Hand-over after my visit to a firm that hires out FPV racing quadcopters for practice laps. Its fleet needs a new bare frame, 300 a year. The firm fits its own motors, boards, camera and battery.

**Use.** Novices hit gates every session, and something will break. Staff want the damage at one motor put right within ten minutes, with one hex key for the frame's screws and the boards left in place. They want few kinds of spare on the shelf. A craft that lands upside down must right itself with its own motors. It then takes 50 N downwards on its top and 15 N sideways. It flies fast, leaning well forward, and lands in wet grass.

**Loads.** Each motor lifts 15 N. Motors, boards and battery weigh 0.45 kg. At full throttle the battery pulls with 25 N and the boards push with 5 N.

**It must take:**
- five-inch propellers, up to 5.1 inches (129.5 mm), which may touch nothing at full thrust
- 2207 motors, 28 mm across, M3 holes on a 16 mm circle
- boards on a 20 × 20 mm M2 pattern; with the radio units they fill 20 mm of height
- a 14 mm camera with one M2 screw in each side, its tilt set by hand
- a video aerial whose stem and plug pass a 4 mm hole, kept clear of the propellers
- a six-cell battery on a 20 mm strap

**Limits.** No more than 80 g without the firm's equipment. The bare frame goes into a case pocket of 200 × 185 × 65 mm.

**Money.** Factory cost under €30 a frame.

**Our side.** We are a small sheet-routing and printing shop. We have no dust extraction for carbon- or glass-fibre sheet, so we can't cut it, and we don't print soft, rubbery plastics. One person assembles.

## Design

**What the brief comes down to**

The craft weighs about 0.52 kg in flight. A gate strike at 10 m/s carries ½ × 0.52 × 10² = 26 J, which no 80 g frame absorbs. So I size the frame for steady loads and make the part that breaks quick to change. The load cases are 15 N up at each motor, 25 N on the battery strap, and 50 N down or 15 N across on the top.

**Design decisions**

1. **Four loose arms, not a one-piece cross.** A one-piece cross is simpler and stiffer at its middle, but one broken arm means moving every board to a new frame. I clamp separate arms between a main plate and a lower plate. Four aluminium standoffs carry a top plate, and the boards sit in the cage between.

2. **Sheet: phenolic laminate.** Carbon is about seven times as stiff, but we can't cut it, and I expect outside cutting to take much of the €30. Aluminium is strong enough, but the frame has about 29 cm³ of sheet. At 2.8 g/cm³ instead of 1.4, that adds 40 g to a 70 g frame and breaks the 80 g limit.

3. **Motor positions: 149.6 mm fore and aft, 133.8 mm across.** A square of the same 200.7 mm diagonal would leave 12 mm between all neighbouring propellers. The stretched layout sets the rear propellers further behind the front ones' wash in fast forward flight. The price is a gap of only 133.8 − 129.5 = 4.3 mm across.

4. **Arms 5 mm thick, because the propellers lean.**
   - The motor is 73 mm from the arm's screw. With an 8 mm average width and 7 GPa, the arm bends 15 × 73³ / (3 × 7,000 × 83) = 3.3 mm.
   - Its end then slopes by 1.5 × 3.3 / 73 = 0.07. With blades about 25 mm above the arm's middle, two neighbours close in by 2.5 mm, leaving 1.8 mm.
   - A 4 mm arm bends 1.95 times as far, and the blades touch.
   - The root is milled to 4.7 mm, so stress at the screw hole is 6 × 15 × 73 / (6.7 × 4.7²) = 44 MPa, against about 100 MPa for the sheet. The full 5 mm would give 39. At the step where the milling ends it is 6 × 15 × 68 / (9.3 × 4.7²) = 30 MPa.
   - The thinner root adds 4% to the bend and 3% to the slope, which brings the blades less than 0.1 mm closer.
   - The shank narrows to 7.5 mm under the propeller. The point reaches 21.6 mm past the motor axis, so a pole that has broken the blade meets the arm before the 28 mm bell.

5. **One arm shape for all four corners.** Each front or rear pair is half-lapped across the centre line, one arm turned over, so both tongues share one screw and fill the same 4.7 mm. Every root is milled to that thickness and every tongue to half of it. Unmilled, arms from two sheets could differ by 0.4 mm, and the plates would clamp only the thicker one. Two screws pin each arm, in 3.05 mm holes. The firm stocks one kind of arm. Separate screws for each root would need four nuts instead of two.

6. **The plates carry the bending.** Two arms lift 30 N at 74.8 mm, or 2,240 N mm. Over the 6.7 mm between plate middles that is 334 N in each plate, about 10 MPa in the main plate's 34 mm² between its slots. Each arm pries with 15 × 73 / 12.9 = 85 N at the shared screw. Two make 170 N, against roughly 1,170 N of clamp at 0.7 N m. The shared screws run up into press nuts, because the top plate closes that spot off from above.

7. **Battery below, top left free.** A pack on top would take every upside-down landing. Below, its strap runs through a 24 mm wide tunnel between the arm roots. At 25 N over the 41 mm between root screws, the lower plate sees 25 × 41 / 4 / 12 = 21 MPa, plus 7 MPa from the arms. A 4 mm EPDM pad keeps the pack off the 1.65 mm screw heads.

8. **A fin to roll over on.** Lying flat on its top, the craft can't swing its propellers free. A fin on the nose ends 19.5 mm above the top plate, about 11 mm beyond the motor shafts, so the overturned craft rests at a slant. The case allows 28 mm, but a taller fin only lengthens the lever. The 50 N goes into the top plate between its standoffs: 50 × 17.7 × 31.3 / 49 = 565 N mm, about 50 MPa beside the tie slots.

9. **Camera and aerial on the standoffs.** The camera mount slides over the front pair and is trapped between the plates. The camera's own side screws draw its cheeks in and hold the tilt. The aerial holder grips the rear pair with slit sleeves. Its mast leans 20° aft, so the stem leaves through a notch in the tail and passes the rear propellers by about 14 mm.

10. **Printed pieces in PA12.** A mould of €2,000 spread over 300 frames costs about €7 per piece. PA12 is the toughest plastic we print. A softer one would fold and spring back, but we don't run it.

11. **Bought parts.** Standoffs are M3 × 22, 5 mm across, which gives the 20 mm of electronics 2 mm to spare. Top screws are countersunk into 7.5 mm washers, because a 1.86 mm head would use up nearly all of a 2 mm plate. All ten screws are stainless, for wet grass, and take the same 2 mm key.

12. **Wires.** Motor wires run along the arms under tape. Radio units are tied through the top plate's slots. The battery lead enters under the aerial holder's arch, and the aerial's cable turns forward there.

**Making**

- Arms and plates: routed from sheet, holes first, outline last. Because 5 mm sheet varies by ±0.2 mm, the arm's root is milled to 4.7 mm and its tongue to 2.35 mm, both measured up from the router's table. The thinnest sheet still leaves 0.1 mm to cut.
- Lead-ins on the arm's second face are countersunk in a jig, since either face may be the lower one.
- Camera mount, fin cap, aerial holder: nylon powder printing, each from a flat face. Sleeves are reamed to 5.1 mm where they slide and 4.9 mm where they grip.
- Battery pad: cut from adhesive-backed sheet.

**Assembly**

1. Press two nuts into the main plate.
2. Pass four M3 × 16 screws up through the lower plate and stand it on their heads, so that one person can stack the rest.
3. Drop on two arms with tongues down, then two with tongues up, then the main plate.
4. Run on the standoffs and fit the two root screws from below. Tighten all six to 0.7 N m, with threadlocker.
5. Slide on the camera mount and aerial holder.
6. Add the top plate, fin cap, washers and top screws. The front pair gets only 0.25 N m: about 420 N on 27 mm² of nylon is 16 MPa, where 0.7 N m would give 43.
7. Stick on the pad.

**Service.** Take off the battery, undo the arm's own screw and the shared one, and slide the arm out. The pad clears the heads. Board screws are reached through the lower plate.

**Check against the brief**

- 15 N per motor: met as a steady load, 44 MPa against about 100. Fatigue at the screw hole is to be tested.
- 0.45 kg carried, 25 N battery, 5 N boards: met, 28 MPa at worst against the same 100.
- Propeller clearance: to be tested. I work out 1.8 mm between blades and 1.4 mm to the nose at full thrust. If both arms slip inward in their holes, I estimate 1 mm between blades.
- Mass: about 70 g without the battery guard; to be weighed with it.
- Case: met, 180 × 165 × 56.2 mm, which leaves 8.8 mm of height for the battery guard.
- Motor, board and strap fits: met, with M3 holes on a 16 mm circle, M2 holes at 20 × 20 mm under 22 mm of height, and 23.6 mm slots. Aerial fit: not shown; the mast's bore is drawn at 4 mm, but printing can leave it tight, so it must be reamed too. Camera tilt and its grip: to be tested.
- Righting itself from upside down: to be tested. The fin gives the slant, but whether the motors can flip the craft from there is unproven.
- 50 N on the top: met as a steady load, about 50 MPa against 100. 15 N across: to be tested. The fin itself is lightly stressed, but I estimate that the cap's thin foot only just holds; if it cracks, its 1.5 mm must grow.
- Ten-minute repair with one key: to be tested; two frame screws per arm, but a round standoff may turn with its screw and loosen the top one. At the front that is likely, with 0.25 N m above against 0.7 N m and threadlocker below, so the standoffs must be kept from turning, say by flats held in the printed sleeves.
- Wet grass: to be tested on the laminate's edges, which need sealing if they swell.
- Belly landings on the battery: missed; nothing guards the pack.
- Few spares: met. One arm shape serves four corners, and a spare from any sheet fits: two tongues of 2.35 mm fill the 4.7 mm of a root, so the lap is clamped solid.
- €30: not costed. Phenolic sheet, one arm shape, bought standoffs and no moulds serve it, but the sum must be done before release.

**The weak spot I accept.** An arm breaks at about 34 N at the motor, so hard knocks cost an arm.

**Those I don't accept.** A one-metre fall upside down brings 5 J, against about 0.1 J that the top plate can store, so expect it to break, and the craft may then not right itself. The firm must say what fall the top has to survive, and the fin and top plate must be reworked to suit. With 35 g at its end an arm rings near 55 Hz, which limits how sharply the controller can be tuned. Steady fast flight isn't shown: it must be flown with the firm's controller, and the arms stiffened if tuning can't cure it.

Belly landings come down on the battery, and a dented or pierced lithium pack can catch fire. Before release, a stiff guard proved in drop tests must go under the pack, within the 10 g still free; it adds a kind of spare. Still to be worked out are the size of the firm's pack, how thick the guard must be to keep a stone off the cells, and how it stays in place under the strap in a crash. The model doesn't have this guard.

design.py (build123d, millimetres) builds the pieces and their assembly, and ends with product, the parts list, where each made piece names the folder of its shop programs. Its other words: bodies: what moves as one, the first standing still; joins: how the copies of a body hold; joints: a tree, each at 0 in the pose drawn; order: each copy with the way it comes from, and how far; carries: the load of its use; yearly: how many are made in a year; spec: the ratings, loads, sizes and flows of such a product; tools: tool points with their payload.

FILE: design.py
"""Five-inch FPV racing quadcopter frame, as sold: without motors, boards, camera or battery. +x is forward."""

import math

from build123d import *


# Layout
MOTOR_X, MOTOR_Y = 74.8, 66.9  # stretched X, 200 across the diagonal
ARM_ANGLE = 46
STANDOFF_X, STANDOFF_Y = 24.5, 14
ROOT_SCREW_X = 20.5  # on the centre line
STACK_PITCH, STACK_HOLE = 20, 2.2  # 20 x 20 board stack, M2
M3, M3_PITCH, M3_HOLE = 3, 0.5, 3.2
FITTED_HOLE, CLOSE_HOLE = 3.05, 3.15  # for the six M3 screws that pin the arms: in the arms, and in the plates that clamp them
LEAD_IN = 0.3  # at the mouths that screws and standoffs enter

# Thicknesses and levels
ARM_T, PLATE_T, CAP_T = 5, 2, 1.5
ROOT_T = 4.7  # the arm between the plates, milled so that arms from any sheet fit together
STANDOFF_D, STANDOFF_L = 5, 22
PAD_T = 4  # squeezed to half, it still keeps the battery off the screw heads
LOWER_Z = PAD_T
ARM_Z = LOWER_Z + PLATE_T
MAIN_Z = ARM_Z + ROOT_T
DECK_Z = MAIN_Z + PLATE_T
TOP_Z = DECK_Z + STANDOFF_L
ROOF_Z = TOP_Z + PLATE_T

# Arm: origin on the motor axis, +x outward. Outline corners are (x, y, radius).
MOTOR_CIRCLE, MOTOR_HOLE_ANGLES = 16, (-45, 45, 135)  # 16 x 16 M3 motor face, three screws
SHAFT_CLEARANCE_D = 7.5
SHANK_HALF, SHANK_START, SHANK_R = 3.75, -49, 400
LOBE_R = 3.7
SPEARHEAD = [
    (-18, -SHANK_HALF, 100),
    (6.4, -9.6, LOBE_R),
    (13, -5.1, 40),
    (22.8, 0, 1),
    (13, 5.1, 40),
    (6.2, 9.8, LOBE_R),
    (0, 7.3, 6),
    (-6, 9.8, LOBE_R),
    (-16, SHANK_HALF, 24),
]
TEARDROP, TEARDROP_R = [(8.3, -2.5), (19.2, 0), (8.3, 2.5)], 1.1
ROOT_END = -68  # the milling ends just outside the plates
LAP_HALF, LAP_T = 4, ROOT_T / 2  # an arm and its turned-over neighbour are half-lapped across the centre line
SHEET_SCATTER = 0.2  # by which the arms' sheet may be thicker or thinner; the thinnest still leaves something to mill off the root
LAP_MATCH = 0.05  # two tongues together are as thick as a root within this
LAP_PLAY = 0.05  # between a tongue's end and the other arm's shoulder
ROOT_HEEL, ROOT_TOE = 12, 25.5  # the heels leave a tunnel for the battery strap
ROOT = [(ROOT_HEEL, 8.5, 2), (ROOT_HEEL, LAP_PLAY - LAP_HALF, 1), (ROOT_TOE, LAP_PLAY - LAP_HALF, 1), (ROOT_TOE, 7.6, 4)]  # in the frame's x, y

# Plates: origin under the middle of the stack
EAR_R = 4.4  # round each standoff
TOP_WAIST, MAIN_WAIST, LOWER_WAIST = 11.6, 14.1, 15  # half widths
SPIKE_X, SPIKE_Y, SPIKE_LAND = 39.5, 8.6, 0.8
SPIKE_FLANK_ANGLE = 36  # where the flank leaves the front ear
TOP_NOTCH = [(24, 0), (27, 4.9)]  # root and shoulder of the notch between the spikes
MAIN_NOTCH = [(30.2, 0), (32.4, 5.2)]
TAIL_X, TAIL_LAND = -31.2, 0.5
TAIL_NOTCH_X, TAIL_NOTCH_R = -29.4, 4
TAIL_FLANK_ANGLE = 178  # where the tail leaves the rear ear
SLOT_W, SLOT_R, SLOT_ANGLE = 2.8, 1.1, 40  # cable tie slots, in chevrons
SHORT_SLOT, LONG_SLOT = 7.8, 9.4
SLOTS = [(-16.3, 5.6, SHORT_SLOT), (-7.4, 3.7, SHORT_SLOT), (-2.2, 4.9, LONG_SLOT), (4.6, 4.9, LONG_SLOT)]
STRAP_SLOT_L, STRAP_SLOT_W, STRAP_SLOT_Y, STRAP_SLOT_R = 23.6, 3.8, 11, 1.8  # for a strap up to 20 wide
STACK_ACCESS = 4.5  # passes an ISO 4762 M2 stack screw and its driver through the lower plate
LOWER_END = 25.5
ROOT_SEAT_D, ROOT_SEAT_DEPTH = 6.2, 0.2  # spot faces that bring the root screws' tips flush with their nuts

# Battery pad: a waist between the strap slots, and four lobes that reach in between the screw heads
PAD_L, PAD_W, PAD_R = 50, 26, 1
PAD_WAIST_L, PAD_WAIST_W = 30, 12
HEAD_RELIEF = 7  # round each screw head, so that an arm is changed with the pad on

# Camera mount: origin on the main plate
CAMERA_W, CAMERA_PLAY = 14, 0.3  # 14 x 14 nano camera; its two M2 side screws draw the cheeks in and hold its tilt
MOUNT_H = STANDOFF_L  # held between the plates
MOUNT_BORE = STANDOFF_D + 0.1  # reamed, slides on the standoffs
MOUNT_FLOOR_T, MOUNT_BACK = 1, 25
SILL_X, SILL_L, SILL_T, SILL_H = 24.6, 20, 2.2, 4.4  # ties the cheeks together, between the press nut and the camera
CHEEK_FLARE_X = 33
CHEEK_BACK_ANGLE = 225  # where the back of a cheek leaves its sleeve
CAMERA_X, CAMERA_Z, CAMERA_TRAVEL = 30.5, 13.4, 1.2
CAMERA_HOLE, CAMERA_RECESS = 2.4, 4.2
CAMERA_SEAT_Y = 10  # floor of the recess

# Fin cap: origin on the top plate
CAP_BACK_ANGLE = 140  # where the cap's edge leaves the ear
CAP_POINT_X, CAP_POINT_HALF = 4.4, 0.5
CAP_SIDE = (12, 6.6)
CAP_HOLE = 3.4
FIN = [  # height, trailing edge, leading edge, thickness
    (CAP_T, 3.4, 23.6, 14),
    (2.2, 4.8, 21.6, 9.8),
    (3.6, 5.5, 19.7, 6.8),
    (6, 5.6, 17.8, 5.3),
    (10, 5.6, 16.1, 4.6),
    (13.5, 5.6, 14.1, 4),
    (17, 5.6, 10.9, 3.1),
    (19.5, 5.8, 7.8, 1.7),
]

# Antenna holder: origin on its underside, between the rear standoffs
HOLDER_LIFT = 2
HOLDER_R, HOLDER_H = 3.8, 7
ARCH_W, ARCH_H, ARCH_R = 15, 7.5, 3.5
SLEEVE_BORE = STANDOFF_D - 0.1  # reamed
SLIT_W = 0.8  # down the back of each sleeve, which springs open: the holder slides at about 15 N
SLEEVE_RELIEF = 2  # behind the bulkhead, room for the battery lead to turn down
BULKHEAD_T, BULKHEAD_W, BULKHEAD_TOP_W, BULKHEAD_BLEND_R = 3.5, 21.5, 17, 1
BULKHEAD_H, BULKHEAD_R = 18.5, 4
MAST_RAKE = 20  # aft of upright: the antenna rises through the notch in the tail, ahead of the rear propellers
MAST_D, MAST_BORE, MAST_L = 6.8, 4, 9  # takes the sleeved stem of a U.FL or MMCX antenna, and passes its plug
TIE_W, TIE_T, TIE_Y = 3, 1.5, 4.4  # ways for a 2.5 mm cable tie, which draws the stem against the mast's wall

# Hardware
STANDOFF_CHAMFER = 0.2
WASHER_D, WASHER_H, WASHER_CHAMFER = 7.5, 2, 0.2
CSK_D, CSK_H = 6.72, 1.86  # ISO 10642 M3
BUTTON_D, BUTTON_H, BUTTON_RIM, BUTTON_TOP_D = 5.7, 1.65, 0.25, 2.6  # ISO 7380 M3
HEX_KEY, SOCKET_DEPTH, TIP_CHAMFER = 2, 1.1, 0.3
TOP_SCREW_L, STANDOFF_SCREW_L, ROOT_SCREW_L = 10, 16, 10
NUT_D, NUT_H, NUT_SHANK_L, NUT_CHAMFER = 5.56, 1.5, 1.53, 0.2  # broaching nut KFS2-M3
NUT_HOLE = 4.25  # the nut's 4.68 knurl cuts its own way in, and is drawn at the hole's size

STANDOFFS = [(sx * STANDOFF_X, sy * STANDOFF_Y) for sx in (1, -1) for sy in (1, -1)]
FRONT_STANDOFFS, REAR_STANDOFFS = STANDOFFS[:2], STANDOFFS[2:]
ROOT_SCREWS = [(ROOT_SCREW_X, 0), (-ROOT_SCREW_X, 0)]
MOTORS = [(sx * MOTOR_X, sy * MOTOR_Y) for sx in (1, -1) for sy in (1, -1)]
MOTOR_HOLES = [(MOTOR_CIRCLE / 2 * math.cos(math.radians(a)), MOTOR_CIRCLE / 2 * math.sin(math.radians(a))) for a in MOTOR_HOLE_ANGLES]
STACK_HOLES = [(sx * STACK_PITCH / 2, sy * STACK_PITCH / 2) for sx in (1, -1) for sy in (1, -1)]
TIE_SLOTS = [(x, side * y, -side * SLOT_ANGLE, length) for side in (1, -1) for x, y, length in SLOTS]
STRAP_SLOTS = [(0, STRAP_SLOT_Y), (0, -STRAP_SLOT_Y)]
ON_BASE = (Align.CENTER, Align.CENTER, Align.MIN)
UNDER_BASE = (Align.CENTER, Align.CENTER, Align.MAX)


def on_arm(x, y):
    """A point of the frame, in the coordinates of the front left arm."""
    point = Vector(x - MOTOR_X, y - MOTOR_Y).rotate(Axis.Z, -ARM_ANGLE)
    return point.X, point.Y


ARM_HOLES = [(on_arm(STANDOFF_X, STANDOFF_Y), ROOT_T), (on_arm(ROOT_SCREW_X, 0), LAP_T)]  # place, and the arm's thickness there


def at_height(points, z):
    return [(x, y, z) for x, y in points]


def ear_point(x, angle):
    """A point on the ear round the left standoff at x."""
    return Vector(x, STANDOFF_Y) + Vector(EAR_R, 0).rotate(Axis.Z, angle)


def ear_way(angle):
    """The ear's direction there, anticlockwise."""
    return Vector(0, 1).rotate(Axis.Z, angle)


def ear_arc(x, start, end):
    return CenterArc((x, STANDOFF_Y), EAR_R, start, end - start)


def hollow_angle(along, inset):
    """Angle off square at which a hollow edge meets two ears, 2 x along apart, if its middle lies inset inside their centres."""
    radius = (along**2 + inset**2 - EAR_R**2) / (2 * (EAR_R + inset))
    return math.degrees(math.atan2(along, radius - inset))


def nose_line(notch):
    """Left half of the nose: notch, spike and flank, as far as the front ear."""
    root, shoulder = notch
    inner, outer = (SPIKE_X, SPIKE_Y - SPIKE_LAND / 2), (SPIKE_X, SPIKE_Y + SPIKE_LAND / 2)
    with BuildLine() as nose:
        throat = TangentArc(root, shoulder, tangent=(0, 1))
        TangentArc(shoulder, inner, tangent=throat % 1)
        Line(inner, outer)
        TangentArc(ear_point(STANDOFF_X, SPIKE_FLANK_ANGLE), outer, tangent=-ear_way(SPIKE_FLANK_ANGLE))
    return nose.line


def side_line(waist, front_angle, rear_angle):
    """Left side of a plate: front ear, hollow waist and rear ear."""
    lean = hollow_angle(STANDOFF_X, STANDOFF_Y - waist)
    with BuildLine() as side:
        front = ear_arc(STANDOFF_X, front_angle, 90 + lean)
        rear = ear_arc(-STANDOFF_X, 90 - lean, rear_angle)
        ThreePointArc(front @ 1, (0, waist), rear @ 0)
    return side.line


def body_plate(waist, notch):
    """What the top and main plates share: spiked nose, scalloped tail and tie slots."""
    outer, inner = (TAIL_X, TAIL_NOTCH_R + TAIL_LAND), (TAIL_X, TAIL_NOTCH_R)
    with BuildSketch() as plate:
        with BuildLine():
            add(nose_line(notch))
            add(side_line(waist, SPIKE_FLANK_ANGLE, TAIL_FLANK_ANGLE))
            TangentArc(ear_point(-STANDOFF_X, TAIL_FLANK_ANGLE), outer, tangent=ear_way(TAIL_FLANK_ANGLE))
            Polyline(outer, inner, (TAIL_NOTCH_X, TAIL_NOTCH_R))
            CenterArc((TAIL_NOTCH_X, 0), TAIL_NOTCH_R, 0, 90)
            mirror(about=Plane.XZ)
        make_face()
        for x, y, angle, length in TIE_SLOTS:
            with Locations((x, y)):
                RectangleRounded(length, SLOT_W, SLOT_R, rotation=angle, mode=Mode.SUBTRACT)
    return plate.sketch


def make_arm():
    corners = [
        (SHANK_START, SHANK_HALF, SHANK_R),
        *[(*on_arm(x, y), r) for x, y, r in ROOT],
        (SHANK_START, -SHANK_HALF, SHANK_R),
        *SPEARHEAD,
    ]
    with BuildPart() as arm:
        with BuildSketch():
            with BuildLine():
                FilletPolyline([c[:2] for c in corners], radius=[c[2] for c in corners], close=True)
            make_face()
        extrude(amount=ARM_T)
        with BuildSketch() as window:
            Polygon(*TEARDROP, align=None)
            fillet(window.vertices(), TEARDROP_R)
        extrude(amount=ARM_T, mode=Mode.SUBTRACT)
        Hole(SHAFT_CLEARANCE_D / 2)
        with Locations(*MOTOR_HOLES):
            Hole(M3_HOLE / 2)
        # The root, then its tongue, milled to set thicknesses from the face that lies on the router's table
        with BuildSketch(Plane.XY.offset(ROOT_T)):
            with Locations((ROOT_END, 0)):
                Rectangle(2 * ROOT_TOE, 2 * ROOT_TOE, align=(Align.MAX, Align.CENTER))
        extrude(amount=ARM_T - ROOT_T, mode=Mode.SUBTRACT)
        with BuildSketch(Plane.XY.offset(LAP_T)):
            with Locations(on_arm(ROOT_SCREW_X, 0)):
                Rectangle(2 * ROOT_TOE, 2 * LAP_HALF, rotation=-ARM_ANGLE)
        extrude(amount=ARM_T - LAP_T, mode=Mode.SUBTRACT)
        # The arm's own screw, and the one through the lap that it shares with its neighbour; either face may be the lower one
        for (x, y), thickness in ARM_HOLES:
            with Locations(Location((x, y, thickness)), Location((x, y, 0), (180, 0, 0))):
                CounterSinkHole(FITTED_HOLE / 2, FITTED_HOLE / 2 + LEAD_IN, counter_sink_angle=90)
    return arm.part


def make_lower_plate():
    """Drawn as it is routed, with the face that takes the screw heads up."""
    lean = hollow_angle(STANDOFF_Y, STANDOFF_X - LOWER_END)
    with BuildPart() as plate:
        with BuildSketch():
            with BuildLine():
                add(side_line(LOWER_WAIST, -lean, 180 + lean))
                TangentArc((LOWER_END, 0), ear_point(STANDOFF_X, -lean), tangent=(0, 1))
                TangentArc((-LOWER_END, 0), ear_point(-STANDOFF_X, 180 + lean), tangent=(0, 1))
                mirror(about=Plane.XZ)
            make_face()
            with Locations(*STRAP_SLOTS):
                RectangleRounded(STRAP_SLOT_L, STRAP_SLOT_W, STRAP_SLOT_R, mode=Mode.SUBTRACT)
        extrude(amount=PLATE_T, dir=(0, 0, 1))
        with Locations(*STACK_HOLES):
            Hole(STACK_ACCESS / 2)
        with Locations(*at_height(ROOT_SCREWS, PLATE_T)):
            CounterBoreHole(CLOSE_HOLE / 2, ROOT_SEAT_D / 2, ROOT_SEAT_DEPTH)
        with Locations(*at_height(STANDOFFS, PLATE_T), *at_height(ROOT_SCREWS, PLATE_T - ROOT_SEAT_DEPTH)):
            CounterSinkHole(CLOSE_HOLE / 2, CLOSE_HOLE / 2 + LEAD_IN, counter_sink_angle=90)
    return plate.part


def make_main_plate():
    """Drawn as it is routed, with the face that lies on the arms up."""
    with BuildPart() as plate:
        extrude(body_plate(MAIN_WAIST, MAIN_NOTCH), amount=PLATE_T, dir=(0, 0, 1))
        with Locations(*STACK_HOLES):
            Hole(STACK_HOLE / 2)
        with Locations(*ROOT_SCREWS):
            Hole(NUT_HOLE / 2)
        with Locations(*at_height(STANDOFFS, PLATE_T)):
            CounterSinkHole(CLOSE_HOLE / 2, CLOSE_HOLE / 2 + LEAD_IN, counter_sink_angle=90)
    return plate.part


def make_top_plate():
    with BuildPart() as plate:
        extrude(body_plate(TOP_WAIST, TOP_NOTCH), amount=PLATE_T, dir=(0, 0, 1))
        with Locations(*at_height(STANDOFFS, PLATE_T)):
            CounterSinkHole(M3_HOLE / 2, M3_HOLE / 2 + LEAD_IN, counter_sink_angle=90)
    return plate.part


def make_battery_pad():
    with BuildPart() as pad:
        with BuildSketch() as outline:
            Rectangle(PAD_L, PAD_W)
            with Locations((0, PAD_W / 2), (0, -PAD_W / 2)):
                Rectangle(PAD_WAIST_L, PAD_W - PAD_WAIST_W, mode=Mode.SUBTRACT)
            with Locations(*STANDOFFS):
                Circle(HEAD_RELIEF / 2, mode=Mode.SUBTRACT)
            with Locations((PAD_L / 2, 0), (-PAD_L / 2, 0)):
                SlotCenterToCenter(PAD_L - 2 * ROOT_SCREW_X, HEAD_RELIEF, mode=Mode.SUBTRACT)
            # Every corner is rounded; the notches for the root screws are round already
            fillet([v for v in outline.vertices() if abs(v.Y) > HEAD_RELIEF / 2 + PAD_R or abs(v.X) > ROOT_SCREW_X + PAD_R], PAD_R)
        extrude(amount=PAD_T)
    return pad.part


def make_camera_mount():
    half = (CAMERA_W + CAMERA_PLAY) / 2
    with BuildPart() as mount:
        with BuildSketch():
            with BuildLine():
                add(nose_line(MAIN_NOTCH))
                sleeve = ear_arc(STANDOFF_X, SPIKE_FLANK_ANGLE, CHEEK_BACK_ANGLE)
                Polyline(sleeve @ 1, (MOUNT_BACK, half), (MOUNT_BACK, 0))
                mirror(about=Plane.XZ)
            make_face()
        extrude(amount=MOUNT_H, dir=(0, 0, 1))
        # Room for the camera, flared toward the spikes
        with BuildSketch(Plane.XY.offset(MOUNT_FLOOR_T)):
            with BuildLine():
                Polyline((0, 0), (0, half), (CHEEK_FLARE_X, half), (SPIKE_X, SPIKE_Y - SPIKE_LAND / 2), (SPIKE_X, 0))
                mirror(about=Plane.XZ)
            make_face()
        extrude(amount=MOUNT_H, dir=(0, 0, 1), mode=Mode.SUBTRACT)
        with Locations((SILL_X, 0)):
            Box(SILL_T, SILL_L, SILL_H, align=ON_BASE)
        with Locations(*FRONT_STANDOFFS):
            Hole(MOUNT_BORE / 2)
            Cone(MOUNT_BORE / 2 + LEAD_IN, MOUNT_BORE / 2, LEAD_IN, align=ON_BASE, mode=Mode.SUBTRACT)
        # Camera screw slots, and the recesses for their heads
        with BuildSketch(Plane.XZ):
            with Locations((CAMERA_X, CAMERA_Z)):
                SlotCenterToCenter(CAMERA_TRAVEL, CAMERA_HOLE)
        extrude(amount=CAMERA_SEAT_Y, both=True, mode=Mode.SUBTRACT)
        for side in (1, -1):
            with BuildSketch(Plane.XZ.offset(side * CAMERA_SEAT_Y)):
                with Locations((CAMERA_X, CAMERA_Z)):
                    SlotCenterToCenter(CAMERA_TRAVEL, CAMERA_RECESS)
            extrude(amount=side * STANDOFF_Y, mode=Mode.SUBTRACT)
    return mount.part


def make_fin_cap():
    with BuildPart() as cap:
        Cylinder(SPIKE_X + SPIKE_Y, CAP_T, align=ON_BASE)  # trimmed to the nose's outline together with the fin
        # The fin props an overturned craft at a slant, so that its motors can flip it back; its foot blends out to the cap's edge
        for height, trailing, leading, thickness in FIN:
            with BuildSketch(Plane.XY.offset(height)):
                with Locations(((trailing + leading) / 2, 0)):
                    Ellipse((leading - trailing) / 2, thickness / 2)
        loft()
        with BuildSketch():
            with BuildLine():
                add(nose_line(TOP_NOTCH))
                ear = ear_arc(STANDOFF_X, SPIKE_FLANK_ANGLE, CAP_BACK_ANGLE)
                ThreePointArc(ear @ 1, CAP_SIDE, (CAP_POINT_X, CAP_POINT_HALF))
                Line((CAP_POINT_X, CAP_POINT_HALF), (CAP_POINT_X, 0))
                mirror(about=Plane.XZ)
            make_face()
        extrude(amount=FIN[-1][0] + CAP_T, dir=(0, 0, 1), mode=Mode.INTERSECT)
        with Locations(*at_height(FRONT_STANDOFFS, CAP_T)):
            CounterSinkHole(CAP_HOLE / 2, CAP_HOLE / 2 + LEAD_IN, counter_sink_angle=90)
    return cap.part


def make_antenna_holder():
    mast = Plane(origin=(0, 0, ARCH_H)).rotated((0, -MAST_RAKE, 0))
    with BuildPart() as holder:
        with BuildSketch():
            SlotCenterToCenter(2 * STANDOFF_Y, 2 * HOLDER_R, rotation=90)
            with Locations((-BULKHEAD_T, 0)):
                Rectangle(2 * HOLDER_R, ARCH_W + 2 * SLEEVE_RELIEF, mode=Mode.SUBTRACT)
        extrude(amount=HOLDER_H)
        with BuildSketch(Plane.YZ.offset(HOLDER_R)) as bulkhead:
            foot, top = BULKHEAD_W / 2, BULKHEAD_TOP_W / 2
            Polygon((-foot, HOLDER_H), (foot, HOLDER_H), (top, BULKHEAD_H), (-top, BULKHEAD_H), align=None)
            Rectangle(2 * STANDOFF_Y, HOLDER_H, align=(Align.CENTER, Align.MIN))
            fillet(bulkhead.vertices().group_by(Axis.Y)[-1], BULKHEAD_R)
            fillet(bulkhead.vertices().group_by(Axis.Y)[1].sort_by(Axis.X)[1:3], BULKHEAD_BLEND_R)
        extrude(amount=-BULKHEAD_T)
        # The mast stands on the crown of the arch; the tie bears on the antenna's stem through a window in its back
        with BuildSketch(mast):
            Circle(MAST_D / 2)
        extrude(amount=MAST_L)
        with BuildSketch(mast):
            Circle(MAST_BORE / 2)
        extrude(amount=MAST_L, both=True, mode=Mode.SUBTRACT)
        with Locations(mast.offset(MAST_L)):
            Cone(MAST_BORE / 2, MAST_BORE / 2 + LEAD_IN, LEAD_IN, align=UNDER_BASE, mode=Mode.SUBTRACT)
        with BuildSketch(mast.offset(MAST_L / 2)):
            Rectangle(MAST_D, 2 * TIE_Y, align=(Align.MAX, Align.CENTER))
            with Locations((0, TIE_Y), (0, -TIE_Y)):
                Rectangle(2 * MAST_D, TIE_T)
        extrude(amount=TIE_W / 2, both=True, mode=Mode.SUBTRACT)
        # The arch clears the press nut and passes the battery lead; the antenna's cable turns forward under it
        with BuildSketch(Plane.YZ):
            RectangleRounded(ARCH_W, 2 * ARCH_H, ARCH_R)
        extrude(amount=2 * HOLDER_R, both=True, mode=Mode.SUBTRACT)
        with Locations((0, STANDOFF_Y), (0, -STANDOFF_Y)):
            Hole(SLEEVE_BORE / 2)
            Cone(SLEEVE_BORE / 2 + LEAD_IN, SLEEVE_BORE / 2, LEAD_IN, align=ON_BASE, mode=Mode.SUBTRACT)
            Box(2 * HOLDER_R, SLIT_W, HOLDER_H, align=(Align.MAX, Align.CENTER, Align.MIN), mode=Mode.SUBTRACT)
    return holder.part


def make_standoff():
    with BuildPart() as standoff:
        Cylinder(STANDOFF_D / 2, STANDOFF_L, align=ON_BASE)
        chamfer(standoff.edges().filter_by(GeomType.CIRCLE), STANDOFF_CHAMFER)
        Hole(M3 / 2)
        chamfer(standoff.edges().filter_by(GeomType.CIRCLE).sort_by(SortBy.RADIUS)[:2], STANDOFF_CHAMFER)
    return standoff.part


def make_washer():
    with BuildPart() as washer:
        Cylinder(WASHER_D / 2, WASHER_H, align=ON_BASE)
        chamfer(washer.edges().filter_by(GeomType.CIRCLE), WASHER_CHAMFER)
        with Locations((0, 0, WASHER_H)):
            CounterSinkHole(M3_HOLE / 2, CSK_D / 2, counter_sink_angle=90)
    return washer.part


def screw(head, length):
    """An M3 hexagon socket screw: the head's solid, and a shank down to -length."""
    with BuildPart() as body:
        Cylinder(M3 / 2, length, align=UNDER_BASE)
        chamfer(body.edges().sort_by(Axis.Z)[0], TIP_CHAMFER)
        add(head)
        with BuildSketch(Plane.XY.offset(head.bounding_box().max.Z)):
            RegularPolygon(HEX_KEY / 2, 6, major_radius=False)
        extrude(amount=-SOCKET_DEPTH, mode=Mode.SUBTRACT)
    return body.part


def button_head():
    with BuildPart() as head:
        with BuildSketch(Plane.XZ):
            with BuildLine():
                rim, crown = (BUTTON_D / 2, BUTTON_RIM), (BUTTON_TOP_D / 2, BUTTON_H)
                Polyline(crown, (0, BUTTON_H), (0, 0), (BUTTON_D / 2, 0), rim)
                RadiusArc(crown, rim, BUTTON_D / 2)
            make_face()
        revolve(axis=Axis.Z)
    return head.part


def make_top_screw():
    with BuildPart() as head:
        Cone(M3 / 2, CSK_D / 2, CSK_H, align=UNDER_BASE)
    return screw(head.part, TOP_SCREW_L)


def make_standoff_screw():
    return screw(button_head(), STANDOFF_SCREW_L)


def make_root_screw():
    return screw(button_head(), ROOT_SCREW_L)


def make_press_nut():
    with BuildPart() as nut:
        Cylinder(NUT_D / 2, NUT_H, align=ON_BASE)
        chamfer(nut.edges().sort_by(Axis.Z)[-1], NUT_CHAMFER)
        Cylinder(NUT_HOLE / 2, NUT_SHANK_L, align=UNDER_BASE)
        Hole(M3 / 2)
    return nut.part


if __name__ == "__main__":
    arm, standoff, washer, press_nut = make_arm(), make_standoff(), make_washer(), make_press_nut()
    top_screw, standoff_screw, root_screw = make_top_screw(), make_standoff_screw(), make_root_screw()
    turned_over = Rot(180, 0, 0)
    seats = [(x, y, ROOF_Z + CAP_T) for x, y in FRONT_STANDOFFS] + [(x, y, ROOF_Z) for x, y in REAR_STANDOFFS]
    assembly = Compound(children=[
        Location((0, 0, DECK_Z)) * turned_over * make_main_plate(),  # Main plate-1
        Location((0, 0, ARM_Z)) * turned_over * make_lower_plate(),  # Lower plate-1
        Location((0, 0, TOP_Z)) * make_top_plate(),  # Top plate-1
        Location((MOTOR_X, MOTOR_Y, ARM_Z), ARM_ANGLE) * arm,  # Arm-1
        Location((MOTOR_X, -MOTOR_Y, MAIN_Z), -ARM_ANGLE) * turned_over * arm,  # Arm-2
        Location((-MOTOR_X, MOTOR_Y, MAIN_Z), 180 - ARM_ANGLE) * turned_over * arm,  # Arm-3
        Location((-MOTOR_X, -MOTOR_Y, ARM_Z), 180 + ARM_ANGLE) * arm,  # Arm-4
        *[Location((x, y, DECK_Z)) * press_nut for x, y in ROOT_SCREWS],  # Press nut
        *[Location((x, y, LOWER_Z + ROOT_SEAT_DEPTH)) * turned_over * root_screw for x, y in ROOT_SCREWS],  # Root screw
        *[Location((x, y, LOWER_Z)) * turned_over * standoff_screw for x, y in STANDOFFS],  # Standoff screw
        *[Location((x, y, DECK_Z)) * standoff for x, y in STANDOFFS],  # Standoff
        Location((0, 0, DECK_Z)) * make_camera_mount(),  # Camera mount-1
        Location((-STANDOFF_X, 0, DECK_Z + HOLDER_LIFT)) * make_antenna_holder(),  # Antenna holder-1
        Location((0, 0, ROOF_Z)) * make_fin_cap(),  # Fin cap-1
        *[Location(seat) * washer for seat in seats],  # Washer
        *[Location((x, y, z + WASHER_H)) * top_screw for x, y, z in seats],  # Top screw
        Location((0, 0, 0)) * make_battery_pad(),  # Battery pad-1
    ])


def copies(name, count):
    return [f"{name}-{n}" for n in range(1, count + 1)]


def m3_female(z0, z1):
    return {"male": False, "d": M3, "pitch": M3_PITCH, "from": [0, 0, z0], "to": [0, 0, z1]}


LAMINATE = "phenolic laminate"
CARBON_BLACK = "#2c2c2e plastic"
PRINTED = "PA12"
PAD_RUBBER = "rubber EPDM"
PAYLOAD_KG = 0.45  # motors, boards and battery; estimated
THRUST, BATTERY_PULL, STACK_PUSH = 15, 25, 5  # newtons at full throttle, about 12 g: each rotor, the battery, the boards
FIN_LANDING, FIN_SIDE = 50, 15  # newtons: an upside-down landing, and flipping back
FIN_TIP = [(FIN[-1][1] + FIN[-1][2]) / 2, 0, ROOF_Z + FIN[-1][0]]
ABOVE, BELOW = [0, 0, 1], [0, 0, -1]

product = {
    "name": "Five-inch FPV racing quadcopter frame",
    "yearly": 300,
    "pieces": {
        "Arm": {"folder": "arm", "material": LAMINATE, "finish": CARBON_BLACK},
        "Main plate": {"folder": "main_plate", "material": LAMINATE, "finish": CARBON_BLACK},
        "Lower plate": {"folder": "lower_plate", "material": LAMINATE, "finish": CARBON_BLACK},
        "Top plate": {"folder": "top_plate", "material": LAMINATE, "finish": CARBON_BLACK},
        "Camera mount": {"folder": "camera_mount", "material": PRINTED, "finish": "white plastic"},
        "Fin cap": {"folder": "fin_cap", "material": PRINTED, "finish": "white plastic"},
        "Antenna holder": {"folder": "antenna_holder", "material": PRINTED, "finish": "white plastic"},
        "Battery pad": {"folder": "battery_pad", "material": PAD_RUBBER, "finish": "black rubber"},
        "Standoff": {"bought": f"aluminium round spacer M3 x {STANDOFF_L}, threaded, outside {STANDOFF_D}", "material": "aluminium", "finish": "aluminium",
                     "grams": 0.75, "threads": [m3_female(0, STANDOFF_L)]},
        "Washer": {"bought": f"aluminium countersunk washer M3, {WASHER_D} x {WASHER_H}", "material": "aluminium", "finish": "aluminium", "grams": 0.15},
        "Press nut": {"bought": "broaching press nut KFS2-M3, knurled shank", "material": "stainless steel 303", "finish": "stainless steel",
                      "grams": 0.3, "threads": [m3_female(NUT_H, -NUT_SHANK_L)]},
        "Top screw": {"bought": f"ISO10642 M3x{TOP_SCREW_L}", "finish": "stainless steel"},
        "Standoff screw": {"bought": f"ISO7380 M3x{STANDOFF_SCREW_L}", "finish": "stainless steel"},
        "Root screw": {"bought": f"ISO7380 M3x{ROOT_SCREW_L}", "finish": "stainless steel"},
    },
    "bodies": {"frame": ["Main plate-1"]},
    "joins": [
        *[[nut, "Main plate-1", "press"] for nut in copies("Press nut", 2)],
        *[["Antenna holder-1", post, "press"] for post in copies("Standoff", 4)[2:]],
        ["Battery pad-1", "Lower plate-1", "glue"],  # its own adhesive backing
    ],
    "joints": [],
    "order": [
        {"group": "deck", "steps": [{"put": ["Main plate-1"]}, {"put": copies("Press nut", 2), "from": ABOVE, "travel": 10}]},
        {"put": ["Lower plate-1"]},
        {"put": copies("Standoff screw", 4), "from": BELOW, "travel": 20},  # the plate then stands on their heads, and they pilot what follows
        {"put": ["Arm-1", "Arm-4"], "from": ABOVE, "travel": 20},  # tongues down
        {"put": ["Arm-2", "Arm-3"], "from": ABOVE, "travel": 20},  # tongues up; the laps' shoulders clock each pair
        {"put": ["@deck"], "from": ABOVE, "travel": 15},
        {"put": copies("Standoff", 4), "from": ABOVE, "travel": 15},  # finger-tight
        {"put": copies("Root screw", 2), "from": BELOW, "travel": 15},  # then all six to 0.7 N m
        {"put": ["Camera mount-1"], "from": ABOVE, "travel": 30},
        {"put": ["Antenna holder-1"], "from": ABOVE, "travel": 30},
        {"put": ["Top plate-1"], "from": ABOVE, "travel": 15},
        {"put": ["Fin cap-1"], "from": ABOVE, "travel": 15},
        {"put": copies("Washer", 4), "from": ABOVE, "travel": 25},
        {"put": copies("Top screw", 4), "from": ABOVE, "travel": 30},  # the front pair to 0.25 N m only: they clamp the fin cap
        {"put": ["Battery pad-1"], "from": BELOW, "travel": 10},
    ],
    # The payload is spread over the motor pads, the main plate and the battery strap, and is taken at the middle
    "tools": [{"on": "Lower plate-1", "at": [0, 0, LOWER_Z], "payload_kg": PAYLOAD_KG}],
    "carries": [{"on": ["Lower plate-1"], "newtons": BATTERY_PULL}, {"on": ["Main plate-1"], "newtons": STACK_PUSH}],
    "spec": {
        "grams": 70,
        "mates": [*[[arm, f"PCD {MOTOR_CIRCLE}"] for arm in copies("Arm", 4)], ["Main plate-1", f"holes {STACK_PITCH}"]],
        "loads": [
            *[{"on": arm, "newtons": THRUST, "way": ABOVE, "at": [x, y, MAIN_Z]} for arm, (x, y) in zip(copies("Arm", 4), MOTORS)],
            {"on": "Fin cap-1", "newtons": FIN_LANDING, "way": BELOW, "at": FIN_TIP},
            {"on": "Fin cap-1", "newtons": FIN_SIDE, "way": [0, 1, 0], "at": FIN_TIP},
        ],
    },
}
